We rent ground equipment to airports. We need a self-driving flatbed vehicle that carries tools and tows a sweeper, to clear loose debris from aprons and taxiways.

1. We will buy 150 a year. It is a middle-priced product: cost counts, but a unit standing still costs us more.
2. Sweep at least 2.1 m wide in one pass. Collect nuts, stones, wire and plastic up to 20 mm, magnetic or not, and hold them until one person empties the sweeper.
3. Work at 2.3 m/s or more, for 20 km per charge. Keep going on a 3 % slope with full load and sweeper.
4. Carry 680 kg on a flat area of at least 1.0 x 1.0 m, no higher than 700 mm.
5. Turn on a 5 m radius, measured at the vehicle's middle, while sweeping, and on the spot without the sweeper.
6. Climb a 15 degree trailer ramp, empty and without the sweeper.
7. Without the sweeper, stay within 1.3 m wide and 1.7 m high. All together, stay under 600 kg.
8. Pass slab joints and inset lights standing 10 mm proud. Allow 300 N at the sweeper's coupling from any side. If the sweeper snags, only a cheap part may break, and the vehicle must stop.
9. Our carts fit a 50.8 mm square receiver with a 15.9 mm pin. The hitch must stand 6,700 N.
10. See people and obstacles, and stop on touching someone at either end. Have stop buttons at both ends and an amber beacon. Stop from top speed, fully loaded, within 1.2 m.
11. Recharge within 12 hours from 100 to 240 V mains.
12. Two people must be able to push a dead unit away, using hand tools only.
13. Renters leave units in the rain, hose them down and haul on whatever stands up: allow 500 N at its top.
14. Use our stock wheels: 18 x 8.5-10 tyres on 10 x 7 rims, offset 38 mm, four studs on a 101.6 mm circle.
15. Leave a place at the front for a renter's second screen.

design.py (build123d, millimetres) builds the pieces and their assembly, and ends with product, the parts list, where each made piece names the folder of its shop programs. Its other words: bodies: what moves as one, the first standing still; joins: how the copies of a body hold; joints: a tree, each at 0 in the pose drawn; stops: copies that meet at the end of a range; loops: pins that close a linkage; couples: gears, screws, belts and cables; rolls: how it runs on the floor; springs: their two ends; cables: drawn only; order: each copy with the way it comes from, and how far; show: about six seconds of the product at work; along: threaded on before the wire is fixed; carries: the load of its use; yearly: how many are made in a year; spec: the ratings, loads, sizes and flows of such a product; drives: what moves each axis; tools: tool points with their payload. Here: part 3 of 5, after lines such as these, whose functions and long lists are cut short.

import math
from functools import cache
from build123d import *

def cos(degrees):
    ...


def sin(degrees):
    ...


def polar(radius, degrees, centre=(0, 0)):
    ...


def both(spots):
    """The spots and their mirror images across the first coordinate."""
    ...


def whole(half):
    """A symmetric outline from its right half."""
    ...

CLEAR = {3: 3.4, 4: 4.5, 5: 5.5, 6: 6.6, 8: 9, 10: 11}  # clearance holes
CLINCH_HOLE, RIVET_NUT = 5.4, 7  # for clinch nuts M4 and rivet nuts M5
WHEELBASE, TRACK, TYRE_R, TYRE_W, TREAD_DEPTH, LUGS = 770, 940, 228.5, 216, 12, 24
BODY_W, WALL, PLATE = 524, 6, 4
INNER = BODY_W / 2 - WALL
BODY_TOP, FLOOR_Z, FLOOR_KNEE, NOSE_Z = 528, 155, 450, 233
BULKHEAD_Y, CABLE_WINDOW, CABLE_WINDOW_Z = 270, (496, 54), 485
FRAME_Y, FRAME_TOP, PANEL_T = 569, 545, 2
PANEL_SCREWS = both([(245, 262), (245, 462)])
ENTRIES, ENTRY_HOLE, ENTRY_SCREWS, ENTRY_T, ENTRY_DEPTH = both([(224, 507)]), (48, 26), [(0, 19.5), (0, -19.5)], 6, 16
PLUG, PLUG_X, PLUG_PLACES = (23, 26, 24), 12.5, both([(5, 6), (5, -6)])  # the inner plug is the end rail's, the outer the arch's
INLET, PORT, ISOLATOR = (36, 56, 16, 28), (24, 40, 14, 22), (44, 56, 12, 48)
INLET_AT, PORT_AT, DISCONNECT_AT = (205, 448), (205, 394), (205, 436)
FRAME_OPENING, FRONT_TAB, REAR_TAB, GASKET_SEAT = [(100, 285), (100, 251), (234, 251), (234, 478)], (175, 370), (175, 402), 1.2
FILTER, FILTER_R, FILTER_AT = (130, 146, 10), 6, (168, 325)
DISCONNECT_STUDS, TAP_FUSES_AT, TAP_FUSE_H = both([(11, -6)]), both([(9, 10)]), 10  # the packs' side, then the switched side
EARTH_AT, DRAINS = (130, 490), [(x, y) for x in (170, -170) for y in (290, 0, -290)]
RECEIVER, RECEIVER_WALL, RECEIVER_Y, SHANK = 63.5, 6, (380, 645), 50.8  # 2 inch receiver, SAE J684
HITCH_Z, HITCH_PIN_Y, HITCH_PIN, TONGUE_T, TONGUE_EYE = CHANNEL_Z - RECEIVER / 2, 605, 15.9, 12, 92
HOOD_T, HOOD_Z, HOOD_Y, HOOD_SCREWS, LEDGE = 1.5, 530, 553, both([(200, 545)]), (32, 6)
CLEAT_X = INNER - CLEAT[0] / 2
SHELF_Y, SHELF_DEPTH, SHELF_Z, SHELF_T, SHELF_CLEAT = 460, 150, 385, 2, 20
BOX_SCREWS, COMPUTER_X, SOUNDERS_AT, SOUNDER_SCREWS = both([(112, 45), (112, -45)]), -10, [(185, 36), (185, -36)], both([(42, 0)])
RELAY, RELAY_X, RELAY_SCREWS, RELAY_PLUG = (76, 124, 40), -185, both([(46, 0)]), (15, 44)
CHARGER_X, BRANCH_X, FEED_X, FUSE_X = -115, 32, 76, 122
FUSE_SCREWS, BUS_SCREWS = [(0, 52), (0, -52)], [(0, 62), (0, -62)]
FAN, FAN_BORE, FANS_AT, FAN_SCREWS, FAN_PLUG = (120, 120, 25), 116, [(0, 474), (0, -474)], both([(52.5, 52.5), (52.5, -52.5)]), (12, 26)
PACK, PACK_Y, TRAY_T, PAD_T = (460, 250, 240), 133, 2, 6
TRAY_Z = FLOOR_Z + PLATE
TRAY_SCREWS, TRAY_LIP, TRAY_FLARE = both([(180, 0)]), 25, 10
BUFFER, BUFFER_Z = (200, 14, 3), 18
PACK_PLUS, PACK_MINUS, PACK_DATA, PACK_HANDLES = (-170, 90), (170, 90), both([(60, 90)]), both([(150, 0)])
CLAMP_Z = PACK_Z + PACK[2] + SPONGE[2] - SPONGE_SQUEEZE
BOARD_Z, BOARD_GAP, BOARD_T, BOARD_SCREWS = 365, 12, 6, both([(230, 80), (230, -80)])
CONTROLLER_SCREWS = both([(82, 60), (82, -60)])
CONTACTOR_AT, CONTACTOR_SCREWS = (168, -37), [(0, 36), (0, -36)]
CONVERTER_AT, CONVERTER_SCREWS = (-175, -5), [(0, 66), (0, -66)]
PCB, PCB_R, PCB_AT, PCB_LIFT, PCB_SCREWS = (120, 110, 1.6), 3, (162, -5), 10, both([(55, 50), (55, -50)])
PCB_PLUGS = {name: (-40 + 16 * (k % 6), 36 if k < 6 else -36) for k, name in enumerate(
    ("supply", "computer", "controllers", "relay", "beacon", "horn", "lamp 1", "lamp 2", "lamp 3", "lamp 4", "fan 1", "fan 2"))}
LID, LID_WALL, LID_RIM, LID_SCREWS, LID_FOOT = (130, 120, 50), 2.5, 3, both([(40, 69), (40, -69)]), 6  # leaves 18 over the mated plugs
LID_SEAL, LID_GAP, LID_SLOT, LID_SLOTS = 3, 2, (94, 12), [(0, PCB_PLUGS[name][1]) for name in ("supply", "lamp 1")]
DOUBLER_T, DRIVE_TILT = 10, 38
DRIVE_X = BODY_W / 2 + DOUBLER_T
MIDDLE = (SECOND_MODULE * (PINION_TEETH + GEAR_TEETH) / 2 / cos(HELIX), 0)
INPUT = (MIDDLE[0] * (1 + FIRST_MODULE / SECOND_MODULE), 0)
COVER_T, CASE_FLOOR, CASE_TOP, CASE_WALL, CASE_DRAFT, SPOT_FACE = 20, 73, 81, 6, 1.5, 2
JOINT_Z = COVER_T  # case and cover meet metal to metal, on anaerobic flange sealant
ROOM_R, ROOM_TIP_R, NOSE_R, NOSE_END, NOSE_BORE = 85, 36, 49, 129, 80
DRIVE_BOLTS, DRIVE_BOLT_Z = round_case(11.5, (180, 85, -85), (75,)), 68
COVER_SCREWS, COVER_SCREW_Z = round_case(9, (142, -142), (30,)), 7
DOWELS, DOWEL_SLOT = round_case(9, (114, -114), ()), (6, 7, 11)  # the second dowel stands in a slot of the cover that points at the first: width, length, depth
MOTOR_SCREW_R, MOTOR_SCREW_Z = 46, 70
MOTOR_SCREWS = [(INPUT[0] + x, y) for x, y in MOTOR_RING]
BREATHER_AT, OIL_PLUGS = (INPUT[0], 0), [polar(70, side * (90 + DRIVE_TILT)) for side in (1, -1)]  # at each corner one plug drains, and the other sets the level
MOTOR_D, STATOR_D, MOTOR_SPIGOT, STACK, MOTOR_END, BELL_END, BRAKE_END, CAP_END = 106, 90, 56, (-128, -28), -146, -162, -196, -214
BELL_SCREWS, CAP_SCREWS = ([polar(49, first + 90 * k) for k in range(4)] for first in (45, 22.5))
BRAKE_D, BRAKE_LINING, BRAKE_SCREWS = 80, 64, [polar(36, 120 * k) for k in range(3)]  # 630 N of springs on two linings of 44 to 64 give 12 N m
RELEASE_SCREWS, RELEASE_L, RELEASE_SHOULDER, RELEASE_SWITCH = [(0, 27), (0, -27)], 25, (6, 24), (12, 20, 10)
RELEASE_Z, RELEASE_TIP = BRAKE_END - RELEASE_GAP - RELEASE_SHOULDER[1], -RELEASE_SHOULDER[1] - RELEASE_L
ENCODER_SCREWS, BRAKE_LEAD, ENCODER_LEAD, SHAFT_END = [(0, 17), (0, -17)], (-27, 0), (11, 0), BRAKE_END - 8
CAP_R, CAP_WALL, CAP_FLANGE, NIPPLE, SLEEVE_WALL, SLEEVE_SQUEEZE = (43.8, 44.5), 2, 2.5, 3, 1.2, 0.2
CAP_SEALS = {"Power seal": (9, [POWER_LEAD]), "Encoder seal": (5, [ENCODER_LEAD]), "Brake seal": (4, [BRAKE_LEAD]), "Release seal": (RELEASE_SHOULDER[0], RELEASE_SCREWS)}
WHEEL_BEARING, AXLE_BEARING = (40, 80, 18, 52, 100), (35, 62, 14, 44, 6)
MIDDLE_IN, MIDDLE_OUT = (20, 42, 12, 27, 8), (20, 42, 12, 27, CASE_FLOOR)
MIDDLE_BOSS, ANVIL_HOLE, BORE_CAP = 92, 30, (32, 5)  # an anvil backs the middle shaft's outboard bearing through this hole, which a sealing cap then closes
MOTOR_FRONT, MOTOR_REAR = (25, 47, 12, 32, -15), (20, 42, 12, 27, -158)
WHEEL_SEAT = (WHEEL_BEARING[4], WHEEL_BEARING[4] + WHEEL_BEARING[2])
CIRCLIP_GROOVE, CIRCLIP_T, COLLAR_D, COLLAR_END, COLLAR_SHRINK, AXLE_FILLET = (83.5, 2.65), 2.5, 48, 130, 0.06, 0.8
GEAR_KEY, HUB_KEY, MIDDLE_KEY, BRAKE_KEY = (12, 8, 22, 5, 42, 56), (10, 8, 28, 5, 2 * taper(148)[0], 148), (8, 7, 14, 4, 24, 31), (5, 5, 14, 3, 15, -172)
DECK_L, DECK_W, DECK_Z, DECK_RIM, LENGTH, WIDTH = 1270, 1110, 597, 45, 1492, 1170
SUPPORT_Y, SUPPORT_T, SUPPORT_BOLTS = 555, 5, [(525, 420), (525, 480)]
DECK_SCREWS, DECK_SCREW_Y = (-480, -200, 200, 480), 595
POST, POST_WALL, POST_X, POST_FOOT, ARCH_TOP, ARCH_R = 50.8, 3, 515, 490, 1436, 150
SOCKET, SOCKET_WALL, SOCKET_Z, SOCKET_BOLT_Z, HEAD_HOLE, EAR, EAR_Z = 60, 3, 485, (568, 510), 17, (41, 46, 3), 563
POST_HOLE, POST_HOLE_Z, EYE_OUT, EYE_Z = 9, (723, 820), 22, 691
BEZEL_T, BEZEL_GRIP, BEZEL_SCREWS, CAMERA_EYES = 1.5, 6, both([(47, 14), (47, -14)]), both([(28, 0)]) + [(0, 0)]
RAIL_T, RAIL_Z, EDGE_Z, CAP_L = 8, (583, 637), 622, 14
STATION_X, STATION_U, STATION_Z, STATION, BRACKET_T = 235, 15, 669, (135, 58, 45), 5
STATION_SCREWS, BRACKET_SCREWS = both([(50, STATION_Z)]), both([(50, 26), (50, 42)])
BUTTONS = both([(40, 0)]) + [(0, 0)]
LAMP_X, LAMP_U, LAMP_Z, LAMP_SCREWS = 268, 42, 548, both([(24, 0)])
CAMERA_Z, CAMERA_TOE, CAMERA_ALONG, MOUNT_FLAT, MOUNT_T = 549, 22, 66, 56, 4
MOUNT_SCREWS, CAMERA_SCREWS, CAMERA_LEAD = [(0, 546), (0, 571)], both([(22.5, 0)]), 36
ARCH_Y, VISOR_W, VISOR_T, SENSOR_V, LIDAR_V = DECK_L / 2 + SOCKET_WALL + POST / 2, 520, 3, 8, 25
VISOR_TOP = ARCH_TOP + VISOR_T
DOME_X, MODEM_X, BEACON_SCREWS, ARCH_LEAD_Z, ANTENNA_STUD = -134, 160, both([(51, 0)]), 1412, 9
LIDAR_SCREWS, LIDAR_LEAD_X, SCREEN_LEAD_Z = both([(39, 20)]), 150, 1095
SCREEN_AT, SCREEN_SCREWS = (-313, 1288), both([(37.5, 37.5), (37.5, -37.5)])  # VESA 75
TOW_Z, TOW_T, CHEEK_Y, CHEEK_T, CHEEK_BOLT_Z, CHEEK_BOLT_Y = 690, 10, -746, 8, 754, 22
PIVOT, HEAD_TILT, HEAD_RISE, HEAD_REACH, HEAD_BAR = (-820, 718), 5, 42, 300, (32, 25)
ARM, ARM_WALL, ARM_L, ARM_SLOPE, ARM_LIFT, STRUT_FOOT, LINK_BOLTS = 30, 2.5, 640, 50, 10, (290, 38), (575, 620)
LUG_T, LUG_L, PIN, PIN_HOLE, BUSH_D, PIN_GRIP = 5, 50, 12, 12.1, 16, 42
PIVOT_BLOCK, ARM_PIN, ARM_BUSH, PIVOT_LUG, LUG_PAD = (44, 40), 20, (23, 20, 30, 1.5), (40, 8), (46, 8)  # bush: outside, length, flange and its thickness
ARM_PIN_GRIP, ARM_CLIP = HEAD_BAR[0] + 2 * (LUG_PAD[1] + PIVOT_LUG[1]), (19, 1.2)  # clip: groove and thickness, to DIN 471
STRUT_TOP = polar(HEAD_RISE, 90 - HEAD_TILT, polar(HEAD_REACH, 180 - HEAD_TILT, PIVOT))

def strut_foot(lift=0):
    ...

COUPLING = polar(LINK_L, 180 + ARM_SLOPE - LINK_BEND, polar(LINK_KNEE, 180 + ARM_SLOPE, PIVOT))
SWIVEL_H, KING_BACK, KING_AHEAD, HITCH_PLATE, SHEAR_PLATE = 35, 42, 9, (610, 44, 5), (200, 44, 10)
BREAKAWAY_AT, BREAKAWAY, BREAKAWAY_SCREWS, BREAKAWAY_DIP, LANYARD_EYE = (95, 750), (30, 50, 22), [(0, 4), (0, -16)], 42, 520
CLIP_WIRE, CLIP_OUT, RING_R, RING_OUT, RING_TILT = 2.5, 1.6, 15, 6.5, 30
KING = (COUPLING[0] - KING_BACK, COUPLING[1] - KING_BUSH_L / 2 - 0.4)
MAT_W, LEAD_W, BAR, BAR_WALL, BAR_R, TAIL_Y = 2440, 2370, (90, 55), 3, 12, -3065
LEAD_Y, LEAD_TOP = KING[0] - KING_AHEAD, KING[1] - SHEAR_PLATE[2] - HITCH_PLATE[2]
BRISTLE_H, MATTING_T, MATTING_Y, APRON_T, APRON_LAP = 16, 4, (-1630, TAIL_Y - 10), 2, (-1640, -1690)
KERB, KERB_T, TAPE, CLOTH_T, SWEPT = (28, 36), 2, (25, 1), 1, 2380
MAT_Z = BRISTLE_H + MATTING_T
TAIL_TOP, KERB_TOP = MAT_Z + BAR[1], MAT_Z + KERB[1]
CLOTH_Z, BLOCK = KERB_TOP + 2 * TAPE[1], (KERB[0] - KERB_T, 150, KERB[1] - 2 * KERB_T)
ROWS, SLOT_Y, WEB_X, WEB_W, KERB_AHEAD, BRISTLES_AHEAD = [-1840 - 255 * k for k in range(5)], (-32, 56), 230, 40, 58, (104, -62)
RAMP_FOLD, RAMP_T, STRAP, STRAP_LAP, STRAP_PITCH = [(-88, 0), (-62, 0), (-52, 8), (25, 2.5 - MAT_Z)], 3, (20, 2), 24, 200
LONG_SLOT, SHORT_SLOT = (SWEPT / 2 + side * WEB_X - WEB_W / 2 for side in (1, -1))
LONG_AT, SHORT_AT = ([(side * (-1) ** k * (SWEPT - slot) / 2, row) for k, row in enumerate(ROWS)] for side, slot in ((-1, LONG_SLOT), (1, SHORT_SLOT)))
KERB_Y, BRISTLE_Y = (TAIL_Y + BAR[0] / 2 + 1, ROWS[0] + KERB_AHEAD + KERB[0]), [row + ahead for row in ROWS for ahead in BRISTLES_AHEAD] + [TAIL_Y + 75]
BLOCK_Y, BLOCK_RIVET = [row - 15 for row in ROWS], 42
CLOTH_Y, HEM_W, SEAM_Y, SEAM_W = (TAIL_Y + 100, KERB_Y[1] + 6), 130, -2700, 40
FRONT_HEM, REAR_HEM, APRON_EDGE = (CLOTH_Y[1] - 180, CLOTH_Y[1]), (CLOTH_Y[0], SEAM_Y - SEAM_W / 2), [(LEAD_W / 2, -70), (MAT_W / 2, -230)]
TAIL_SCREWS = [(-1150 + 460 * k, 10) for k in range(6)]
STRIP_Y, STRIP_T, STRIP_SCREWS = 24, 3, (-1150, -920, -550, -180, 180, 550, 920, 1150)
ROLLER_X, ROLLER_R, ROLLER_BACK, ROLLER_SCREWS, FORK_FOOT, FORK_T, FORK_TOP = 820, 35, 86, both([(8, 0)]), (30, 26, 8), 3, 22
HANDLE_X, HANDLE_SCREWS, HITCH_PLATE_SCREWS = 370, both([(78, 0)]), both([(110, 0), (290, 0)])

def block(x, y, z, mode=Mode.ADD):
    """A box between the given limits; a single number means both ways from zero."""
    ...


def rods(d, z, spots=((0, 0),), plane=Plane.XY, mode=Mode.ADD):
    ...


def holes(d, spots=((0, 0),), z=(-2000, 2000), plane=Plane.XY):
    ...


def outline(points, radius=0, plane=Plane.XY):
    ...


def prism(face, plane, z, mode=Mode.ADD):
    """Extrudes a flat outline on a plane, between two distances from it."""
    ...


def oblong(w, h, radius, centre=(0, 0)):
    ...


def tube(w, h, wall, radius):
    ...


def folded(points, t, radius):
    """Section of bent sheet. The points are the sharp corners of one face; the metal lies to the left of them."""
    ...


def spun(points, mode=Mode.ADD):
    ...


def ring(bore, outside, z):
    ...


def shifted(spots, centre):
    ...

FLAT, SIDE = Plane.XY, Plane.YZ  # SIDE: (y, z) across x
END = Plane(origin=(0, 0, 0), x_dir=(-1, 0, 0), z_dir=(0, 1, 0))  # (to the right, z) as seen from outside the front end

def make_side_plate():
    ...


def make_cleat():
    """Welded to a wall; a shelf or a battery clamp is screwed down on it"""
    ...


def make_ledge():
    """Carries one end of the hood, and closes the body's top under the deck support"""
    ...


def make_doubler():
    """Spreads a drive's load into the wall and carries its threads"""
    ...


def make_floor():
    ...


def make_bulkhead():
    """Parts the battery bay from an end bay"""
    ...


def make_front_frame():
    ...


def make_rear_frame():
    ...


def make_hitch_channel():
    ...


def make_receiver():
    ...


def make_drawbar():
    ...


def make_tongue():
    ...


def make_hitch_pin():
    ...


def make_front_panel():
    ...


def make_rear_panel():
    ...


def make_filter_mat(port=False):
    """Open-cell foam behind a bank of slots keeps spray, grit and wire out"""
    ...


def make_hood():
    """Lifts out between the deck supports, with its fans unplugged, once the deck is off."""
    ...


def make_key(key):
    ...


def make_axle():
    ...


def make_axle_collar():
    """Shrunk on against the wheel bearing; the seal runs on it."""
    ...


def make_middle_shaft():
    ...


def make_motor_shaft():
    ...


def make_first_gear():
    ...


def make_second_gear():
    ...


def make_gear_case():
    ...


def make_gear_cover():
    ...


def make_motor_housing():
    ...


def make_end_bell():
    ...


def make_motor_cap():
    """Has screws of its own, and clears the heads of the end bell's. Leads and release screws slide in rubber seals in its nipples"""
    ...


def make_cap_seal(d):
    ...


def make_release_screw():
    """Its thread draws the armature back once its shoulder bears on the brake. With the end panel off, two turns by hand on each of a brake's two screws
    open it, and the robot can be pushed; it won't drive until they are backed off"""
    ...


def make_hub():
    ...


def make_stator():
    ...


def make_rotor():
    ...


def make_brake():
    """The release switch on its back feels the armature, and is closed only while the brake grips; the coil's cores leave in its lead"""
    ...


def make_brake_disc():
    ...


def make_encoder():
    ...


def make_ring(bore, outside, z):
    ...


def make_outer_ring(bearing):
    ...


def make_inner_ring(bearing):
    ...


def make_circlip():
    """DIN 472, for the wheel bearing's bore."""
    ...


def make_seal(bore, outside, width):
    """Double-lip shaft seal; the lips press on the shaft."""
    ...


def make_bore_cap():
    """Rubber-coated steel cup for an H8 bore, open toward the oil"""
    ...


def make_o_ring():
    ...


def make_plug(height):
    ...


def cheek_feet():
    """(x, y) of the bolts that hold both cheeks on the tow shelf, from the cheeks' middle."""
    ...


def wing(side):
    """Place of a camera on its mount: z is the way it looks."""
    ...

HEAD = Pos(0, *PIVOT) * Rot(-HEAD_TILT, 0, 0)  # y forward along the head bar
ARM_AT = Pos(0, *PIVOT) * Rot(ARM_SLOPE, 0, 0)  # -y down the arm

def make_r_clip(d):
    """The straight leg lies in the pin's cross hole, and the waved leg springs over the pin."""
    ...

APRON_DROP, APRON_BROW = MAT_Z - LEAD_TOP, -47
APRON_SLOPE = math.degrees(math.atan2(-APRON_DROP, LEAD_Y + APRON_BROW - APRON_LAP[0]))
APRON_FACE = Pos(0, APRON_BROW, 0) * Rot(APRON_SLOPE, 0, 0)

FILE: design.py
BINDING_ENDS = [Vector(x, (y - APRON_BROW) / cos(APRON_SLOPE), APRON_T) for x, y in shifted(APRON_EDGE, (-TAPE[0] / 2, 0))]


def make_apron():
    """Coated polyester belting that slopes from the leading bar, at its origin, down to its seam with the matting."""
    knee, end = (y - LEAD_Y for y in APRON_LAP)
    with BuildPart() as p:
        prism(folded([(end, APRON_DROP), (knee, APRON_DROP), (APRON_BROW, 0), (-15, 0)], APRON_T, 16), SIDE, (-MAT_W / 2, MAT_W / 2))
        prism(outline(whole([(LEAD_W / 2, 0), *APRON_EDGE, (MAT_W / 2, -400)])), FLAT, (-200, 10), Mode.INTERSECT)
        with Locations(*(Pos(x, 0, 0) * APRON_FACE for x in (ROLLER_X, -ROLLER_X))):
            block(32, (-90, -8), 5, Mode.SUBTRACT)
        holes(CLEAR[5], [(x, -STRIP_Y) for x in STRIP_SCREWS])
    return p.part


def make_mat_cover():
    """Hook-and-loop tape holds its front and sides, and it peels back over the trailing bar for emptying."""
    rise = TAIL_TOP - CLOTH_Z
    with BuildPart() as p:
        prism(folded([(TAIL_Y + 15, rise), (TAIL_Y + 47, rise), (CLOTH_Y[0] - 5, 0), (CLOTH_Y[1], 0)], CLOTH_T, 16), SIDE, (-MAT_W / 2, MAT_W / 2))
        holes(CLEAR[5], [(x, TAIL_Y + STRIP_Y) for x in STRIP_SCREWS])
    return p.part


def make_band(x, y, t):
    """A flat strip of cloth or tape."""
    with BuildPart() as p:
        block(x, y, (0, t))
    return p.part


def make_cover_hem():
    return make_band(HEM_W / 2, CLOTH_Y, CLOTH_T)

def make_cover_seam():
    return make_band(MAT_W / 2 - HEM_W, SEAM_W / 2, CLOTH_T)


def make_front_hem():
    return make_band(MAT_W / 2 - HEM_W, FRONT_HEM, CLOTH_T)


def make_rear_hem():
    return make_band(MAT_W / 2 - HEM_W, REAR_HEM, CLOTH_T)


def make_apron_binding():
    return make_band((BINDING_ENDS[1] - BINDING_ENDS[0]).length / 2, TAPE[0] / 2, CLOTH_T)


def make_ramp(slot):
    """Scoops through a slot. Its back keeps the debris in the pocket, but lets it out when the mat hangs from its handles"""
    with BuildPart() as p:
        prism(folded(RAMP_FOLD, RAMP_T, 2), SIDE, (2 - slot / 2, slot / 2 - 2))
        fillet(p.edges().filter_by(Axis.X).sort_by(Axis.Y)[-2:], 1.2)
    return p.part


def make_lip_strap():
    """Belting, sewn under the matting ahead of a slot and under the ramp's lip"""
    (crest, high), (lip, low) = RAMP_FOLD[-2:]
    under = [(y, low + (high - low) * (lip - y) / (lip - crest)) for y in (lip + 1, lip - STRAP_LAP)]
    with BuildPart() as p:
        prism(folded([(SLOT_Y[1] + 2 + STRAP_LAP, -MATTING_T), (SLOT_Y[1] + 2, -MATTING_T), *under], STRAP[1], 3), SIDE, (-STRAP[0] / 2, STRAP[0] / 2))
    return p.part


def strap_spots(slot):
    span = slot - 4 - 2 * STRAP[0]
    gaps = math.ceil(span / STRAP_PITCH)
    return [(span * (k / gaps - 0.5), 0) for k in range(gaps + 1)]


def kerb(x):
    """Soft channel on its side, open toward +y, with its origin halfway up its back."""
    width, half = KERB[0], KERB[1] / 2
    prism(folded([(width, half), (0, half), (0, -half), (width, -half)], KERB_T, 1), SIDE, x)


def make_cross_kerb():
    """Closes the back of a pocket, and holds the cover up over the next ramp"""
    with BuildPart() as p:
        kerb((-SWEPT / 2, SWEPT / 2))
    return p.part


def make_side_kerb():
    """Closes the ends of all ramps and pockets; x runs forward from the robot's middle."""
    with BuildPart() as p:
        kerb(KERB_Y)
        holes(5.2, [(-y - BLOCK_RIVET, 0) for y in BLOCK_Y], plane=END)
    return p.part


def make_edge_block():
    """Lies in a side kerb, and stiffens it beside a ramp."""
    width, length, high = BLOCK
    with BuildPart() as p:
        prism(oblong(width, high, 5), END, (-length, length))
        prism(outline(whole([(length / 2, -high / 2), (length / 2 - high, high / 2)])), SIDE, (-width, width), Mode.INTERSECT)
        holes(5.2, [(BLOCK_RIVET, 0)], plane=SIDE)
    return p.part


ROLLER_AT = (-ROLLER_BACK, ROLLER_R - TAIL_TOP)


def make_fork_foot():
    with BuildPart() as p:
        block(FORK_FOOT[0] / 2, FORK_FOOT[1] / 2, (0, FORK_FOOT[2]))
        holes(CLEAR[5], ROLLER_SCREWS)
    return p.part


def make_fork_cheek():
    """Stands on the bar and reaches over the clamp strip."""
    foot = FORK_FOOT[1] / 2
    with BuildPart() as p:
        with BuildSketch():
            add(outline([(33, 9), (28, FORK_TOP), (-58, FORK_TOP), (-96, -32), (-76, -46), (-58, 9), (-foot, 9), (-foot, 0), (foot, 0), (foot, 9)], 2))
            with Locations(ROLLER_AT):
                Circle(13)
        extrude(amount=FORK_T / 2, both=True)
        holes(8.3, [ROLLER_AT])
    return p.part


def make_fork_top():
    """Joins a fork's cheeks; the screws go in through it."""
    with BuildPart() as p:
        prism(oblong(FORK_FOOT[0] + 2 * FORK_T, 80, 2, (0, -15)), FLAT, (0, FORK_T))
        holes(10.5, ROLLER_SCREWS)
    return p.part


def make_handle():
    """Stands on the trailing bar's back, along z, and rises over it, along y."""
    x = HANDLE_SCREWS[0][0]
    with BuildPart() as p:
        with BuildLine(Plane(origin=(0, 0, 13), x_dir=(1, 0, 0), z_dir=(0, 0.08, 1))) as path:
            FilletPolyline((x, 0), (x - 10, 50), (10 - x, 50), (-x, 0), radius=16)
        with BuildSketch(Plane(path.wire() @ 0, z_dir=path.wire() % 0)):
            Circle(9)
        sweep()
        rods(27, (0, 23), HANDLE_SCREWS)
        holes(CLEAR[5], HANDLE_SCREWS)
        holes(10, HANDLE_SCREWS, (14, 60))
    return p.part


def make_roller():
    with BuildPart() as p:
        ring(12.2, 2 * ROLLER_R, (-10, 10))
        fillet(p.edges().filter_by(GeomType.CIRCLE).sort_by(SortBy.RADIUS)[-2:], 6)
        ring(12.2, 20, (-14.6, 14.6))
    return p.part


def make_bristles():
    with BuildPart() as p:
        block(MAT_W / 2 - 50, 20, (-2, 0))
        with Locations(*((0, y, 0) for y in (-15, 0, 15))):
            block(MAT_W / 2 - 50, 3, (-BRISTLE_H, 0))
    return p.part


def cushion(points, z, corner, edge):
    with BuildPart() as layer:
        prism(outline(points, corner), FLAT, z)
        fillet(layer.edges().group_by(Axis.Z)[-1] + layer.edges().group_by(Axis.Z)[0], edge)
    return layer.part


BAG_FOLD = Pos(0, 0, 68) * Rot(4.5, 3, 0)


@cache
def make_bag():
    """The mat's carrying bag, folded twice."""
    with BuildPart() as p:
        add(cushion([(-310, -430), (265, -360), (215, 330), (-350, 300)], (0, 62), 45, 28))
        add(cushion([(120, -20), (345, -10), (555, 180), (410, 400), (100, 330)], (0, 50), 35, 22))
        add(BAG_FOLD * cushion([(-310, -290), (190, -230), (270, 40), (130, 330), (-350, 290)], (-32, 26), 70, 24))
    return p.part


def make_bag_strap():
    with BuildPart() as p:
        prism(outline([(-300, 30), (-70, -190), (160, -200), (165, -160), (-55, -150), (-275, 65)], 8), Plane(BAG_FOLD), (26, 28))
    return p.part


def make_bag_binding():
    """The bag's black open end."""
    with BuildPart() as p:
        add(cushion([(230, -352), (296, -345), (335, -30), (300, 90), (215, 90)], (0, 58), 22, 18))
        add(cushion([(190, -150), (270, -130), (305, 60), (240, 130)], (40, 88), 22, 16))
        add(make_bag(), mode=Mode.SUBTRACT)
    return p.solids().sort_by(SortBy.VOLUME)[-1]


# Bought units, by their outer sizes

def flanged(size, screws, radius=4, reach=6):
    """A case on a 4 mm mounting flange; z stands off the plate it is screwed to."""
    width, height = (max(side, 2 * (max(abs(s[k]) for s in screws) + reach)) for k, side in enumerate(size[:2]))
    prism(oblong(width, height, radius), FLAT, (0, 4))
    prism(oblong(size[0], size[1], radius), FLAT, (0, size[2]))
    holes(CLEAR[4], screws)


def fins(count, pitch, x, y, z):
    with Locations(*((x + pitch * (k - (count - 1) / 2), 0, 0) for k in range(count))):
        block(pitch / 4, y, z, Mode.SUBTRACT)


def make_battery():
    """Lifted by two sunken handles in its top."""
    top = PACK[2]
    with BuildPart() as p:
        prism(oblong(*PACK[:2], 12), FLAT, (0, top))
        for spot in PACK_HANDLES:
            prism(oblong(64, 120, 10, spot), FLAT, (top - 48, top), Mode.SUBTRACT)
        rods(18, (-60, 60), [(x, top - 10) for x, _ in PACK_HANDLES], END)
        rods(30, (top, top + 12), [PACK_PLUS, PACK_MINUS])
        rods(14, (top, top + 12), PACK_DATA)
        block((PACK_PLUS[0] + 22, PACK_PLUS[0] + 26), (PACK_PLUS[1] - 20, PACK_PLUS[1] + 20), (top, top + 12))  # guard rib that marks the plus pole
    return p.part


CONTROLLER_PLUGS = {"plus": (30, 45), "minus": (-30, 45), "signal": (0, 18), "link": (-55, 18), "stop": (55, 18), **{f"{name} {side}": (side * x, y) for side in (1, -1) for name, x, y in (("motor", 22, -48), ("encoder", 30, -14))}}


def make_controller():
    with BuildPart() as p:
        flanged((150, 140, 40), CONTROLLER_SCREWS)
        for name, spot in CONTROLLER_PLUGS.items():
            rods(20 if name[:5] in ("plus", "minus", "motor") else 12, (40, 48), [spot])
    return p.part


BUS_STUDS = [(0, y) for y in (42, 14, -14, -42)]
FEED_STUDS = {"front": BUS_STUDS[0], "rear": BUS_STUDS[1], "in": BUS_STUDS[3]}


def make_busbar(studs):
    """Under its cover, with a boot on each cable."""
    with BuildPart() as p:
        flanged((28, 112, 25), BUS_SCREWS)
        rods(16, (25, 30), studs)
    return p.part


CONTACTOR_STUDS, STUD_COVER, FUSE_STUDS, CONVERTER_PLUGS = both([(13, 0)]), 8, [(0, 30), (0, -30)], both([(22, 46)])


def make_contactor():
    with BuildPart() as p:
        flanged((40, 20, 6), CONTACTOR_SCREWS)
        rods(58, (0, 56))
        prism(oblong(2 * (CONTACTOR_STUDS[0][0] + STUD_COVER), 2 * STUD_COVER, 4), FLAT, (56, 79))
    return p.part


def make_fuse():
    with BuildPart() as p:
        flanged((32, 92, 30), FUSE_SCREWS)
        rods(14, (30, 38), FUSE_STUDS)
    return p.part


BRANCH_STUDS = {"in": (0, -30), "brakes": (0, 0), "board": (0, 30)}


def make_branch_fuses():
    with BuildPart() as p:
        flanged((30, 88, 26), FUSE_SCREWS)
        rods(12, (26, 32), BRANCH_STUDS.values())
    return p.part


def make_earth_stud():
    with BuildPart() as p:
        rods(5, (-5, 14))
        rods(12, (0, 2))
        hexagon(8, (2, 12))
    return p.part


def make_lanyard_lug():
    with BuildPart() as p:
        rods(10, (0, 1.5))
        block(2, (-8, 0), (0, 1.5))
        rods(5.5, (-16, -6), [(0, 3)], END)
        holes(5.3)
    return p.part


def make_converter():
    with BuildPart() as p:
        flanged((84, 120, 42), CONVERTER_SCREWS)
        fins(9, 8, 0, (-60, 30), (30, 42))
        rods(12, (42, 48), CONVERTER_PLUGS)
    return p.part


RELAY_PLUGS = {name: (24 * (k % 3 - 1), 24 * (2 - k // 3)) for k, name in enumerate((
    "rear stop", "brake 1", "brake 2", "contactor", "front stop", "supply", "brake 4", "brake 3", "brake supply",
    "rear buttons", "rear edge", "breakaway", "front buttons", "front edge", "inlet"))}


def make_relay():
    """Its sockets point up, into 105 mm of free height."""
    with BuildPart() as p:
        flanged(RELAY, RELAY_SCREWS)
        rods(12, (RELAY[2], RELAY[2] + 10), RELAY_PLUGS.values())
    return p.part


def make_round_plug(d, length, socket=0):
    with BuildPart() as p:
        rods(d, (0, length))
        chamfer(p.edges().sort_by(Axis.Z)[-1], 2)
        if socket:
            holes(12, z=(0, socket))
    return p.part


COMPUTER_PLUGS = [(-90 + 18 * k, 52) for k in range(11)]


def make_computer():
    with BuildPart() as p:
        flanged((208, 130, 56), BOX_SCREWS)
        fins(24, 8, 0, (-65, 38), (40, 56))
        rods(13, (56, 62), COMPUTER_PLUGS)
    return p.part


CHARGER_PLUGS = both([(60, 50)])


def make_charger():
    with BuildPart() as p:
        flanged((208, 136, 60), BOX_SCREWS, 10)
        fins(18, 10, 0, (-68, 34), (38, 60))
        rods(18, (60, 66), CHARGER_PLUGS)
    return p.part


def make_rubber_mount():
    with BuildPart() as p:
        rods(14, (0, 10))
        rods(4, (-6, 0))
        holes(4, z=(2, 10))
    return p.part


def make_fan():
    with BuildPart() as p:
        prism(oblong(*FAN[:2], 5), FLAT, (0, FAN[2]))
        holes(FAN_BORE)
        holes(CLEAR[4], FAN_SCREWS)
        rods(46, (0, FAN[2] - 2))
        with PolarLocations(0, 4, 45):
            block((10, FAN_BORE / 2 + 1), 2, (0, 3))
        with Locations(*(Rot(0, 0, 360 * k / 7) * Pos(38, 0, 14) * Rot(35, 0, 0) for k in range(7))):
            Box(34, 26, 1.5)
    return p.part


def make_fan_cowl():
    """Its collar keeps out the water that runs over the hood, its roof the spray, and its bars a finger"""
    with BuildPart() as p:
        prism(oblong(140, 140, 12), FLAT, (28, 42))
        prism(oblong(136, 136, 10), FLAT, (28, 40), Mode.SUBTRACT)
        prism(oblong(*FAN[:2], 5), FLAT, (0, 3))
        rods(FAN_BORE + 4, (0, 12))
        holes(FAN_BORE, z=(0, 12))
        with GridLocations(10, 1, 11, 1):
            block(0.8, FAN[1] / 2, (0, 3))
        rods(11, (0, 40), FAN_SCREWS)
        holes(4, FAN_SCREWS, (0, 12))
    return p.part


def make_sounder(mouth):
    with BuildPart() as p:
        flanged((20, 24, 6), SOUNDER_SCREWS)
        spun([(0, 0), (35, 0), (35, 24), (32, 28), (mouth, 28), (mouth / 2, 22), (0, 22)])
    return p.part


def make_panel_fitting(hole, flange, proud, depth):
    """Screws through an end frame; z is outward from the frame's face."""
    with BuildPart() as p:
        rods(flange, (0, proud))
        fillet(p.edges().sort_by(Axis.Z)[-1], 2)
        holes(flange - 3, z=(0, GASKET_SEAT))
        rods(hole, (-depth, GASKET_SEAT))
        block(flange / 2 - 6, 4, (proud, proud + 8))
    return p.part


def make_gasket(fitting):
    return make_ring(fitting[0] + 1.5, fitting[1] - 4, (GASKET_SEAT - 1.5, GASKET_SEAT))


def make_disconnect():
    with BuildPart() as p:
        add(make_panel_fitting(*ISOLATOR))
        holes(6, TAP_FUSES_AT, (-ISOLATOR[3], 10 - ISOLATOR[3]))
    return p.part


def make_tap_fuse():
    """Sits on a terminal of the disconnect, and guards a thin lead from there."""
    with BuildPart() as p:
        rods(14, (0, TAP_FUSE_H))
        rods(6, (-8, 0))
    return p.part


def make_backnut(hole):
    with BuildPart() as p:
        prism(outline([polar(hole / 2 + 5, 30 * k + 15) for k in range(12)]), FLAT, (-WALL - 6, -WALL))
        holes(hole)
    return p.part


BREAKAWAY_NOSE = Pos(0, 15, -12) * Rot(-90 - BREAKAWAY_DIP, 0, 0) * Pos(0, 0, 22)


def make_breakaway_switch():
    """Hangs under the tow shelf; its contacts open when the pin is pulled"""
    with BuildPart() as p:
        prism(oblong(*BREAKAWAY[:2], 4), FLAT, (-BREAKAWAY[2], 0))
        rods(15, (-22, 0), plane=Plane(BREAKAWAY_NOSE))
        holes(8, z=(-18, 0), plane=Plane(BREAKAWAY_NOSE))
        holes(4, BREAKAWAY_SCREWS, (-9, 0))
    return p.part


def make_breakaway_pin():
    with BuildPart() as p:
        spun([(0, -18), (4, -18), (4, 0), (5.5, 0), (5.5, 6), (2.5, 14), (0, 14)])
    return p.part


def make_harness_socket():
    """Two keyed bays, so that arch and end rails are wired on the bench and plugged in from outside."""
    with BuildPart() as p:
        prism(oblong(60, 48, 4), FLAT, (0, ENTRY_T))
        prism(oblong(ENTRY_HOLE[0] - 0.6, ENTRY_HOLE[1] - 0.6, 4), FLAT, (-ENTRY_DEPTH, 0))
        for spot in both([(PLUG_X, 0)]):
            prism(oblong(PLUG[0] - 5, PLUG[1] - 6, 3, spot), FLAT, (ENTRY_T - 10, ENTRY_T), Mode.SUBTRACT)
        holes(CLEAR[4], ENTRY_SCREWS)
    return p.part


def make_harness_plug(length):
    with BuildPart() as p:
        prism(oblong(*PLUG[:2], 4), FLAT, (0, length))
        fillet(p.edges().group_by(Axis.Z)[-1], 1.5)
        prism(oblong(PLUG[0] - 5, PLUG[1] - 6, 3), FLAT, (-10, 0))
    return p.part


def make_cable_entry():
    long, wide = LID_SLOT
    with BuildPart() as p:
        prism(oblong(long + 6, wide + 6, 6), FLAT, (0, 2))
        prism(oblong(long, wide, 4), FLAT, (-LID_WALL, 0))
        prism(oblong(long + 1.2, wide + 1.2, 4), FLAT, (-LID_WALL - 1.5, -LID_WALL))
        holes(7.2, [(x, 0) for x, y in PCB_PLUGS.values() if y > 0])
    return p.part


def make_grommet(hole, t):
    with BuildPart() as p:
        rods(hole, (-t, 0))
        rods(hole + 4, (0, 1.5))
        rods(hole + 0.8, (-t - 2, -t))
        holes(hole - 4)
    return p.part


def make_edge_grommet():
    w, h = CABLE_WINDOW
    with BuildPart() as p:
        prism(oblong(w, h, 12), FLAT, (0, PLATE))
        for z in ((-1.5, 0), (PLATE, PLATE + 1.5)):
            prism(oblong(w + 3, h + 3, 13), FLAT, z)
        prism(oblong(w - 4, h - 4, 10), FLAT, (-2, PLATE + 2), Mode.SUBTRACT)
    return p.part


def make_station():
    with BuildPart() as p:
        prism(oblong(*STATION[:2], 9), FLAT, (0, STATION[2]))
        fillet(p.edges().group_by(Axis.Z)[-1], 4)
        prism(tube(STATION[0] + 2, STATION[1] + 2, 1.6, 10), FLAT, (33, 34), Mode.SUBTRACT)  # seam of the lid
        lid_screws = both([(57, 19), (57, -19)])
        holes(7, lid_screws, (STATION[2] - 4, STATION[2]))
        rods(5.6, (STATION[2] - 4, STATION[2] - 1.5), lid_screws)
        rods(18, (-STATION[0] / 2 - 14, 0), [(0, 22)], SIDE)  # gland
        holes(22.3, BUTTONS, (15, STATION[2]))  # 22 mm buttons, IEC 60947-5-1
        holes(4, shifted(STATION_SCREWS, (0, -STATION_Z)), (0, 11))
    return p.part


def make_button(head, height):
    with BuildPart() as p:
        rods(head, (height - 8, height)) if height > 8 else rods(head, (0, height))
        fillet(p.edges().sort_by(Axis.Z)[-1], min(height - 2, 5))
        rods(22.3, (-28, height - 4))
    return p.part


def make_lamp():
    with BuildPart() as p:
        prism(oblong(72, 32, 8, (0, 16)), END, (-17, 17))
        holes(24, both([(16, 16)]), (14, 17), END)
        holes(5, LAMP_SCREWS, (0, 8))
    return p.part


def make_lamp_lens():
    with BuildPart() as p:
        rods(24, (0, 4))
        fillet(p.edges().sort_by(Axis.Z)[-1], 2)
    return p.part


def make_camera():
    with BuildPart() as p:
        prism(oblong(90, 25, 12.5), FLAT, (0, 25))
        holes(13, CAMERA_EYES, (23, 25))  # two stereo eyes and a colour eye
        holes(3, CAMERA_SCREWS, (0, 5))
    return p.part


def make_beacon_base():
    with BuildPart() as p:
        rods(88, (0, 18))
        prism(oblong(2 * BEACON_SCREWS[0][0] + 14, 22, 7), FLAT, (0, 4))
        holes(CLEAR[5], BEACON_SCREWS)
    return p.part


def make_beacon_lens():
    ribs = [point for k in range(6) for point in ((42.5, 36 + 7 * k), (41.5, 39.5 + 7 * k))]
    with BuildPart() as p:
        spun([(42, 18), (44.5, 18), (44.5, 32), *ribs, (41.5, 80), (37, 85), (0, 85), (0, 82), (35, 82), (39, 78), (39, 30)])
    return p.part


def make_dome_antenna():
    with BuildPart() as p:
        with BuildSketch(Plane.XZ):
            with BuildLine():
                Polyline((0, 52), (0, -ANTENNA_STUD), (6, -ANTENNA_STUD), (6, 0), (34, 0), (34, 10))
                Spline((34, 10), (24, 34), (0, 52), tangents=((0, 1), (-1, 0.45)))
            make_face()
        revolve(axis=Axis.Z)
    return p.part


def make_modem_antenna():
    with BuildPart() as p:
        loft([oblong(168, 62, 20), Pos(0, 0, 38) * oblong(144, 46, 16)])
        fillet(p.edges().group_by(Axis.Z)[-1], 7)
        rods(12, (-ANTENNA_STUD, 0))
    return p.part


def make_lidar():
    with BuildPart() as p:
        prism(oblong(65, 65, 8), FLAT, (-36, 0))
        for side in (1, -1):
            fins(7, 7, 0, (side * 28, side * 33), (-32, -6))
        prism(oblong(90, 12, 6, (0, LIDAR_SCREWS[0][1])), FLAT, (-4, 0))
        holes(CLEAR[4], LIDAR_SCREWS)
        rods(14, (30, 58), [(-14, -18)], SIDE)  # M12 plug
    return p.part


def make_lidar_dome():
    with BuildPart() as p:
        rods(44, (-58, -36))
        fillet(p.edges().sort_by(Axis.Z)[0], 18)
    return p.part


def make_screen():
    with BuildPart() as p:
        prism(oblong(186, 124, 8), FLAT, (0, 38))
        fillet(p.edges().group_by(Axis.Z)[-1], 3)
        block(78, 46, (36, 38), Mode.SUBTRACT)
        holes(4, SCREEN_SCREWS, (0, 9))
    return p.part


def make_screen_glass():
    with BuildPart() as p:
        block(78, 46, (36, 37.5))
    return p.part


def hexagon(flats, z):
    prism(outline([polar(flats / 2 / cos(30), 60 * k) for k in range(6)]), FLAT, z)


def make_spacer():
    with BuildPart() as p:
        hexagon(5.5, (0, PCB_LIFT))
        rods(3, (-6, 0))
        holes(3, z=(PCB_LIFT - 7.5, PCB_LIFT))
    return p.part


HEADS = {"ISO4762": {3: 5.5, 4: 7, 5: 8.5, 6: 10, 8: 13, 10: 16, 12: 18}, "ISO7380": {3: 5.7, 4: 7.6, 5: 9.5, 6: 10.5, 8: 14}}
FLATS, NUT_H = {5: 8, 6: 10, 8: 13, 10: 16, 12: 18, 24: 36}, {5: 6.2, 6: 7, 8: 9.2, 10: 11.4, 12: 14.4, 24: 24}


@cache
def make_screw(name):
    kind, size = name.split(" M")
    d, length = (int(v) for v in size.split("x"))
    with BuildPart() as p:
        if kind == "ISO4017":
            hexagon(FLATS[d], (0, 0.65 * d))
        else:
            r, high = HEADS[kind][d] / 2, d if kind == "ISO4762" else 0.55 * d
            rods(2 * r, (0, high))
            fillet(p.edges().sort_by(Axis.Z)[-1], 0.1 * d if kind == "ISO4762" else 0.46 * d)
            prism(outline([polar(0.36 * d, 60 * k) for k in range(6)]), FLAT, (0.45 * high, high), Mode.SUBTRACT)
        rods(d, (-length, 0))
    return p.part


@cache
def make_nut(d):
    with BuildPart() as p:
        hexagon(FLATS[d], (0, NUT_H[d]))
        holes(d)
    return p.part


def make_dome_nut():
    with BuildPart() as p:
        rods(7.6, (0, 10))
        fillet(p.edges().sort_by(Axis.Z)[-1], 3.6)
        hexagon(FLATS[5], (0, 4))
        holes(5, z=(0, 6))
    return p.part


def make_pan_screw(d, length):
    with BuildPart() as p:
        rods(2 * d - 0.2, (0, 0.75 * d))
        fillet(p.edges().sort_by(Axis.Z)[-1], 0.4 * d)
        with PolarLocations(0, 2, 0, 180):
            block(0.5 * d, 0.1 * d, (0.4 * d, d), Mode.SUBTRACT)
        rods(d, (-length, 0))
    return p.part


def make_antenna_nut():
    with BuildPart() as p:
        hexagon(17, (0, 5))
        holes(12)
    return p.part


def make_clinch_nut():
    with BuildPart() as p:
        ring(4, 7.9, (0, 2))
        ring(4, CLINCH_HOLE, (-0.9, 0))
    return p.part


def make_pin(d, length):
    with BuildPart() as p:
        rods(d, (0, length))
        chamfer(p.edges().filter_by(GeomType.CIRCLE), 0.6)
    return p.part


def make_clip(groove, outside, t):
    with BuildPart() as p:
        ring(groove, outside, (0, t))
        block((0, outside), 0.4 * groove, (0, t), Mode.SUBTRACT)
    return p.part


def make_rivet(grip):
    with BuildPart() as p:
        spun([(0, 3), (2.6, 2.2), (4.35, 0), (2.5, 0), (2.5, -grip), (4.35, -grip), (2.6, -grip - 2.2), (0, -grip - 3)])
    return p.part


# Places. Copies come front before rear; drives run front right, front left, rear left, rear right

HERE, FLIP, ABOUT = Location(), Rot(180, 0, 0), Rot(0, 0, 180)
FRONT, REAR = ENDS = (HERE, ABOUT)
CORNERS = ((1, 1), (-1, 1), (-1, -1), (1, -1))
DRIVES = [Plane((x * DRIVE_X, y * WHEELBASE / 2, TYRE_R), (0, y * cos(DRIVE_TILT), sin(DRIVE_TILT)), (x, 0, 0)).location for x, y in CORNERS]


def on(places, *moves):
    return [place * move for place in places for move in moves]


def at(spots, z=0, turn=HERE):
    return [Pos(a, b, z) * turn for a, b in spots]


def facing(y):
    return Pos(0, y, 0) * END.location


def across(x):
    return Pos(x, 0, 0) * SIDE.location


def placed(piece, places):
    return [place * piece for place in places]


MIDDLES, MOTORS = on(DRIVES, Pos(*MIDDLE)), on(DRIVES, Pos(*INPUT))
RAILS = on(ENDS, Pos(0, DECK_L / 2, 0))
EDGES = on(RAILS, Pos(0, SOCKET + RAIL_T, EDGE_Z))
WALLS = on(ENDS, across(0))
PANELS = on(ENDS, facing(FRAME_Y + WALL + PANEL_T))
BOARDS = CONTROL, POWER = on(ENDS, facing(BULKHEAD_Y + PLATE + BOARD_GAP + BOARD_T) * Pos(0, BOARD_Z))
SHELVES = on(ENDS, Pos(0, SHELF_Y, SHELF_Z) * ABOUT)
EARTHS = on(ENDS, facing(FRAME_Y) * Pos(*EARTH_AT) * FLIP)
PACKS = at([(0, PACK_Y), (0, -PACK_Y)], 0, ABOUT)  # both face the same way, so that like poles lie on the same side
TRAY_LIPS = [Rot(0, 0, 90 * k) * Pos(0, PACK[1 - k % 2] / 2 + TRAY_T + (BUFFER_Z * sin(TRAY_FLARE) - TRAY_T) / cos(TRAY_FLARE), TRAY_Z + BUFFER_Z) * Rot(-90 - TRAY_FLARE, 0, 0) for k in range(4)]
CLEATS = on(on(PACKS, Pos(0, 0, CLAMP_Z)) + on(SHELVES, Pos(0, SHELF_CLEAT, -SHELF_T)), *at(both([(CLEAT_X, 0)])))
SOCKETS = on(PANELS, *at(ENTRIES, -PANEL_T))
BAYS_IN, BAYS_OUT = ([place * Pos(way * PLUG_X * (-1) ** k, 0, ENTRY_T) for k, place in enumerate(SOCKETS)] for way in (-1, 1))
CHARGE_INLET, SERVICE_PORT, DISCONNECT = (PANELS[k] * Pos(*spot, -PANEL_T) for k, spot in ((0, INLET_AT), (0, PORT_AT), (1, DISCONNECT_AT)))
TAP_FUSE, CONVERTER_FUSE = on([DISCONNECT], *at(TAP_FUSES_AT, -ISOLATOR[3], FLIP))
FANS = at(FANS_AT, HOOD_Z - FAN[2])
FAN_PLUGS = on(FANS, Pos(0, 0, 10) * ABOUT * across(FAN[0] / 2))
STOP_RELAY, (HORN, SPEAKER) = SHELVES[0] * Pos(RELAY_X, 0), on(SHELVES[:1], *at(SOUNDERS_AT))
BRANCH_FUSES, FEED_FUSES, MAIN_FUSE = (SHELVES[1] * Pos(x, 0) for x in (BRANCH_X, FEED_X, FUSE_X))
STATIONS, STATION_FEET = on(RAILS, facing(STATION_U) * Pos(STATION_X, STATION_Z)), on(RAILS, Pos(-STATION_X, 0, 0))
LAMPS = on(RAILS, *at(both([(LAMP_X, LAMP_U)]), LAMP_Z))
MOUNTS = on(RAILS, Pos(0, PLATE, CAMERA_Z))
CAMERAS = on(MOUNTS, wing(1), wing(-1))
COMPUTER, CHARGER, IO_BOARD = SHELVES[0] * Pos(COMPUTER_X, 0, 10), SHELVES[1] * Pos(CHARGER_X, 0), CONTROL * Pos(*PCB_AT, PCB_LIFT)
BOARD_LID, ARCH = CONTROL * Pos(*PCB_AT), Pos(0, ARCH_Y, 0)
SENSORS, LIDAR = ARCH * Pos(0, SENSOR_V, VISOR_TOP), ARCH * Pos(0, LIDAR_V, ARCH_TOP - POST - PLATE)
SCREEN = ARCH * facing(-POST / 2) * Pos(-SCREEN_AT[0], SCREEN_AT[1])
HITCH = REAR * Pos(0, HITCH_PIN_Y, HITCH_Z)
PINS = [Pos(0, *spot) for spot in (PIVOT, STRUT_TOP, strut_foot(), COUPLING)]
BARS = LEAD, TAIL = Pos(0, LEAD_Y, LEAD_TOP), Pos(0, TAIL_Y, TAIL_TOP)
HITCH_FACE = Pos(0, KING[0], LEAD_TOP + HITCH_PLATE[2])
BREAKAWAY_SWITCH, LANYARD_GUIDE = REAR * Pos(*BREAKAWAY_AT, TOW_Z - TOW_T), ARM_AT * Pos(-ARM / 2 - EYE_OUT, -LANYARD_EYE, 0) * END.location
LANYARD_LUG = HITCH_FACE * Pos(*HITCH_PLATE_SCREWS[1]) * Rot(0, 0, 205)
HEELS = at(both([(POST_X, DECK_L / 2 - PLATE)]), 0, END.location)
STRAPS = [on([ramp], *at(strap_spots(slot))) for slot, spots in ((LONG_SLOT, LONG_AT), (SHORT_SLOT, SHORT_AT)) for ramp in at(spots, MAT_Z)]
BINDINGS = [LEAD * APRON_FACE * Plane((a + b) / 2, b - a, (0, 0, 1)).location for a, b in (BINDING_ENDS, [Vector(-end.X, end.Y, end.Z) for end in BINDING_ENDS])]
STRIPS = [LEAD * Pos(0, -STRIP_Y, APRON_T), TAIL * Pos(0, STRIP_Y, CLOTH_T)]
KERB_Z, TAPE_IN = MAT_Z + KERB[1] / 2, KERB[0] - TAPE[0] / 2
SIDE_KERBS = [Plane((side * SWEPT / 2, 0, KERB_Z), Vector(0, 1, 0), (0, 0, -side)).location for side in (1, -1)]
BLOCKS = at(both([(SWEPT / 2 + KERB_T + BLOCK[0] / 2, y) for y in BLOCK_Y]), KERB_Z)
KERB_RIVETS = [Plane((x, y, KERB_Z), z_dir=(-x, 0, 0)).location for x, y in both([(SWEPT / 2, y + BLOCK_RIVET) for y in BLOCK_Y])]
TAIL_WASHERS = at(shifted(TAIL_SCREWS, (0, TAIL_Y)), BRISTLE_H, FLIP)
SIDE_TAPES, FRONT_TAPE = at(both([(SWEPT / 2 + TAPE_IN, 0)]), KERB_TOP), Pos(0, KERB_Y[1] - KERB[0] + TAPE_IN, KERB_TOP)
BRACKETS = on(BARS, *at(both([(ROLLER_X, 0)])))
ROLLERS = on(BRACKETS, Pos(0, *ROLLER_AT) * SIDE.location)
HANDLES = on([TAIL * ABOUT * facing(BAR[0] / 2)], *at(both([(HANDLE_X, -BAR[1] / 2)])))

BEARINGS = {"Wheel bearing": (WHEEL_BEARING, DRIVES), "Axle bearing": (AXLE_BEARING, DRIVES), "Middle bearing": (MIDDLE_IN, MIDDLES), "Case bearing": (MIDDLE_OUT, MIDDLES),
            "Motor bearing": (MOTOR_FRONT, MOTORS), "Bell bearing": (MOTOR_REAR, MOTORS)}

# Standard screws, by where they go. Each goes in with threadlocker or has a lock nut
SCREWS = {
    "Drive bolt": "ISO4762 M10x80", "Cover screw": "ISO4762 M6x25", "Motor screw": "ISO4762 M6x80", "Bell screw": "ISO4762 M4x25", "Cap screw": "ISO4762 M4x10", "Brake screw": "ISO4762 M4x45",
    "Encoder screw": "ISO4762 M3x16", "Tray screw": "ISO7380 M4x6", "Clamp screw": "ISO4762 M6x10", "Plate screw": "ISO7380 M6x16", "Controller screw": "ISO4762 M4x10",
    "Unit screw": "ISO4762 M4x10", "Relay screw": "ISO4762 M4x10", "Board screw": "ISO4762 M3x6", "Lid screw": "ISO4762 M4x12", "Shelf screw": "ISO4762 M6x10", "Box screw": "ISO4762 M4x10",
    "Fan screw": "ISO4762 M4x35", "Sounder screw": "ISO4762 M4x10", "Holder screw": "ISO4762 M4x10", "Hood screw": "ISO7380 M6x8", "Panel screw": "ISO7380 M6x8", "Entry screw": "ISO7380 M4x10", "Support bolt": "ISO4017 M10x30",
    "Deck screw": "ISO7380 M8x20", "Fascia bolt": "ISO4017 M8x20", "Socket bolt": "ISO4762 M10x20", "Post bolt": "ISO4762 M10x70", "Carrier screw": "ISO7380 M5x10",
    "Upright screw": "ISO7380 M6x12", "Tow shelf screw": "ISO7380 M6x16", "Foot bolt": "ISO7380 M8x30", "Bracket screw": "ISO7380 M5x10", "Station screw": "ISO7380 M4x12", "Lamp screw": "ISO7380 M5x10",
    "Mount screw": "ISO7380 M4x8", "Camera screw": "ISO7380 M3x10", "Visor screw": "ISO7380 M5x12", "Beacon screw": "ISO7380 M5x16", "Lidar screw": "ISO4762 M4x8", "Screen screw": "ISO7380 M4x10",
    "Cheek bolt": "ISO4017 M8x30", "Head bolt": "ISO4762 M8x65", "Head cap screw": "ISO4762 M12x20", "Head screw": "ISO4762 M6x16", "Keeper screw": "ISO4762 M5x6", "Breakaway screw": "ISO7380 M4x16",
    "Link bolt": "ISO4762 M6x40", "Link screw": "ISO7380 M6x16", "Hitch screw": "ISO7380 M5x16", "Yaw stop": "ISO4762 M8x8", "Strip screw": "ISO7380 M5x12",
    "Matting screw": "ISO7380 M5x12", "Fork screw": "ISO7380 M5x16", "Roller axle": "ISO4762 M8x45", "Handle screw": "ISO4762 M5x25"}
NUTS = {"Foot nut": 8, "Support nut": 10, "Deck nut": 8, "Fascia nut": 8, "Socket nut": 10, "Cheek nut": 8, "Head nut": 8, "Link nut": 6, "Roller nut": 8}


def screws(name, places):
    return placed(make_screw(SCREWS[name]), places)


def nuts(name, places):
    return placed(make_nut(NUTS[name]), places)


def bearing_rings(make, name):
    sizes, shafts = BEARINGS[name]
    return placed(make(sizes), on(shafts, Pos(0, 0, sizes[4])))


def cap_seals(name):
    d, spots = CAP_SEALS[name]
    return placed(make_cap_seal(d), on(MOTORS, *at(spots, CAP_END)))


if __name__ == "__main__":
    support_bolts, link_bolts = both(SUPPORT_BOLTS), [(-along, 0) for along in LINK_BOLTS]
    socket_bolts, post_bolts = both([(POST_X, SOCKET_BOLT_Z[0])]), both([(POST_X, z) for z in SOCKET_BOLT_Z])
    shims = both([(SUPPORT_BOLTS[0][0], (SUPPORT_BOLTS[0][1] + SUPPORT_BOLTS[1][1]) / 2)])
    side_tape, front_tape = make_band(TAPE[0] / 2, (CLOTH_Y[0], KERB_Y[1]), TAPE[1]), make_band(SWEPT / 2, TAPE[0] / 2, TAPE[1])
    deck_screws = [(x, DECK_SCREW_Y) for x in DECK_SCREWS]
    head_bolts, cheek_bolts = shifted(both([(CHEEK_BOLT_Y, CHEEK_BOLT_Z)]), (CHEEK_Y, 0)), shifted(cheek_feet(), (0, CHEEK_Y))
    lug_x, pad_x, pivot_lug_x = (HEAD_BAR[0] + LUG_T) / 2, (HEAD_BAR[0] + LUG_PAD[1]) / 2, (ARM_PIN_GRIP - PIVOT_LUG[1]) / 2
    head_top = HEAD * Pos(0, 0, HEAD_RISE + HEAD_BAR[1] / 2)
    assembly = Compound(children=[
        *placed(make_side_plate(), on(WALLS, Pos(0, 0, INNER))),  # Side plate
        *placed(make_doubler(), DRIVES),  # Doubler
        Pos(0, 0, FLOOR_Z) * make_floor(),  # Floor-1
        *placed(make_bulkhead(), on(ENDS, facing(BULKHEAD_Y))),  # Bulkhead
        FRONT * facing(FRAME_Y) * make_front_frame(),  # Front frame-1
        REAR * facing(FRAME_Y) * make_rear_frame(),  # Rear frame-1
        *placed(make_hitch_channel(), ENDS),  # Hitch channel
        *placed(make_cleat(), CLEATS),  # Cleat
        *placed(make_ledge(), on(ENDS, Pos(0, 0, HOOD_Z))),  # Ledge
        HITCH * make_receiver(),  # Receiver-1
        HITCH * make_drawbar(),  # Drawbar-1
        HITCH * Pos(0, 0, 4 - SHANK / 2) * make_tongue(),  # Tongue-1
        HITCH * make_hitch_pin(),  # Hitch pin-1
        HITCH * across(RECEIVER / 2 + CLIP_OUT) * make_r_clip(HITCH_PIN),  # Hitch clip-1
        FRONT * facing(FRAME_Y + WALL) * make_front_panel(),  # Front panel-1
        REAR * facing(FRAME_Y + WALL) * make_rear_panel(),  # Rear panel-1
        *screws("Panel screw", on(PANELS, *at(PANEL_SCREWS))),  # Panel screw
        CHARGE_INLET * make_panel_fitting(*INLET),  # Charge inlet-1
        SERVICE_PORT * make_panel_fitting(*PORT),  # Service port-1
        DISCONNECT * make_disconnect(),  # Disconnect-1
        TAP_FUSE * make_tap_fuse(),  # Tap fuse-1
        CONVERTER_FUSE * make_tap_fuse(),  # Converter fuse-1
        CHARGE_INLET * make_gasket(INLET),  # Inlet gasket-1
        SERVICE_PORT * make_gasket(PORT),  # Port gasket-1
        DISCONNECT * make_gasket(ISOLATOR),  # Disconnect gasket-1
        CHARGE_INLET * make_backnut(INLET[0]),  # Inlet nut-1
        SERVICE_PORT * make_backnut(PORT[0]),  # Port nut-1
        DISCONNECT * make_backnut(ISOLATOR[0]),  # Disconnect nut-1
        *placed(make_filter_mat(), on(PANELS, *at(both([FILTER_AT]), -PANEL_T))[1:]),  # Filter mat
        PANELS[0] * Pos(*FILTER_AT, -PANEL_T) * make_filter_mat(port=True),  # Port filter mat-1
        *placed(make_harness_socket(), SOCKETS),  # Harness socket
        *screws("Entry screw", on(SOCKETS, *at(ENTRY_SCREWS, ENTRY_T))),  # Entry screw
        *placed(make_harness_plug(PLUG[2]), BAYS_IN + BAYS_OUT[:2]),  # Harness plug
        *placed(make_harness_plug(5), BAYS_OUT[2:]),  # Bay cap
        *placed(make_earth_stud(), EARTHS),  # Earth stud
        *placed(make_edge_grommet(), on(ENDS, facing(BULKHEAD_Y) * Pos(0, CABLE_WINDOW_Z))),  # Edge grommet
        Pos(0, 0, HOOD_Z) * make_hood(),  # Hood-1
        *screws("Hood screw", on(ENDS, *at(HOOD_SCREWS, HOOD_Z + HOOD_T))),  # Hood screw
        *placed(make_fan(), FANS),  # Fan
        *placed(make_round_plug(*FAN_PLUG), FAN_PLUGS),  # Fan plug
        *placed(make_fan_cowl(), at(FANS_AT, HOOD_Z + HOOD_T)),  # Fan cowl
        *screws("Fan screw", on(FANS, *at(FAN_SCREWS, 0, FLIP))),  # Fan screw

        *placed(make_gear_case(), DRIVES),  # Gear case
        *placed(make_gear_cover(), DRIVES),  # Gear cover
        *placed(make_pin(6, 20), on(DRIVES, *at(DOWELS, JOINT_Z - 10))),  # Dowel
        *screws("Cover screw", on(DRIVES, *at(COVER_SCREWS, COVER_SCREW_Z, FLIP))),  # Cover screw
        *screws("Drive bolt", on(DRIVES, *at(DRIVE_BOLTS, DRIVE_BOLT_Z))),  # Drive bolt
        *screws("Motor screw", on(DRIVES, *at(MOTOR_SCREWS, MOTOR_SCREW_Z))),  # Motor screw
        *placed(make_plug(5), on(DRIVES, Pos(*BREATHER_AT, CASE_TOP - SPOT_FACE))),  # Breather
        *placed(make_plug(4), on(DRIVES, *at(OIL_PLUGS, CASE_TOP - SPOT_FACE))),  # Oil plug
        *placed(make_axle(), DRIVES),  # Axle
        *placed(make_second_gear(), DRIVES),  # Second gear
        *placed(make_key(GEAR_KEY), DRIVES),  # Gear key
        *placed(make_axle_collar(), DRIVES),  # Axle collar
        *placed(make_circlip(), on(DRIVES, Pos(0, 0, WHEEL_SEAT[0] - CIRCLIP_T))),  # Circlip
        *placed(make_seal(COLLAR_D, 62, 8), on(DRIVES, Pos(0, 0, NOSE_END - 8))),  # Axle seal
        *placed(make_middle_shaft(), MIDDLES),  # Middle shaft
        *placed(make_bore_cap(), on(MIDDLES, Pos(0, 0, MIDDLE_BOSS - BORE_CAP[1]))),  # Bore cap
        *placed(make_first_gear(), MIDDLES),  # First gear
        *placed(make_key(MIDDLE_KEY), MIDDLES),  # Middle key
        *bearing_rings(make_outer_ring, "Wheel bearing"),  # Wheel bearing outer
        *bearing_rings(make_inner_ring, "Wheel bearing"),  # Wheel bearing inner
        *bearing_rings(make_outer_ring, "Axle bearing"),  # Axle bearing outer
        *bearing_rings(make_inner_ring, "Axle bearing"),  # Axle bearing inner
        *bearing_rings(make_outer_ring, "Middle bearing"),  # Middle bearing outer
        *bearing_rings(make_inner_ring, "Middle bearing"),  # Middle bearing inner
        *bearing_rings(make_outer_ring, "Case bearing"),  # Case bearing outer
        *bearing_rings(make_inner_ring, "Case bearing"),  # Case bearing inner
        *bearing_rings(make_outer_ring, "Motor bearing"),  # Motor bearing outer
        *bearing_rings(make_inner_ring, "Motor bearing"),  # Motor bearing inner
        *bearing_rings(make_outer_ring, "Bell bearing"),  # Bell bearing outer
        *bearing_rings(make_inner_ring, "Bell bearing"),  # Bell bearing inner
        *placed(make_motor_housing(), MOTORS),  # Motor housing
        *placed(make_stator(), MOTORS),  # Stator
        *placed(make_rotor(), MOTORS),  # Rotor
        *placed(make_motor_shaft(), MOTORS),  # Motor shaft
        *placed(make_seal(25, 40, 7), on(MOTORS, Pos(0, 0, 8) * FLIP)),  # Motor seal
        *placed(make_o_ring(), on(MOTORS, Pos(0, 0, 3.4))),  # Motor O-ring
        *placed(make_end_bell(), MOTORS),  # End bell
        *placed(make_brake(), MOTORS),  # Brake
        *placed(make_brake_disc(), MOTORS),  # Brake disc
        *placed(make_key(BRAKE_KEY), MOTORS),  # Brake key
        *screws("Brake screw", on(MOTORS, *at(BRAKE_SCREWS, BRAKE_END, FLIP))),  # Brake screw
        *placed(make_encoder(), MOTORS),  # Encoder
        *placed(make_ring(10.04, 18, (SHAFT_END, BRAKE_END - 2)), MOTORS),  # Encoder magnet
        *screws("Encoder screw", on(MOTORS, *at(ENCODER_SCREWS, BRAKE_END - 12, FLIP))),  # Encoder screw
        *placed(make_motor_cap(), MOTORS),  # Motor cap
        *screws("Bell screw", on(MOTORS, *at(BELL_SCREWS, BELL_END, FLIP))),  # Bell screw
        *screws("Cap screw", on(MOTORS, *at(CAP_SCREWS, BELL_END - CAP_FLANGE, FLIP))),  # Cap screw
        *cap_seals("Power seal"),  # Power seal
        *cap_seals("Encoder seal"),  # Encoder seal
        *cap_seals("Brake seal"),  # Brake seal
        *cap_seals("Release seal"),  # Release seal
        *placed(make_release_screw(), on(MOTORS, *at(RELEASE_SCREWS, RELEASE_Z, FLIP))),  # Release screw
        *placed(make_hub(), DRIVES),  # Hub
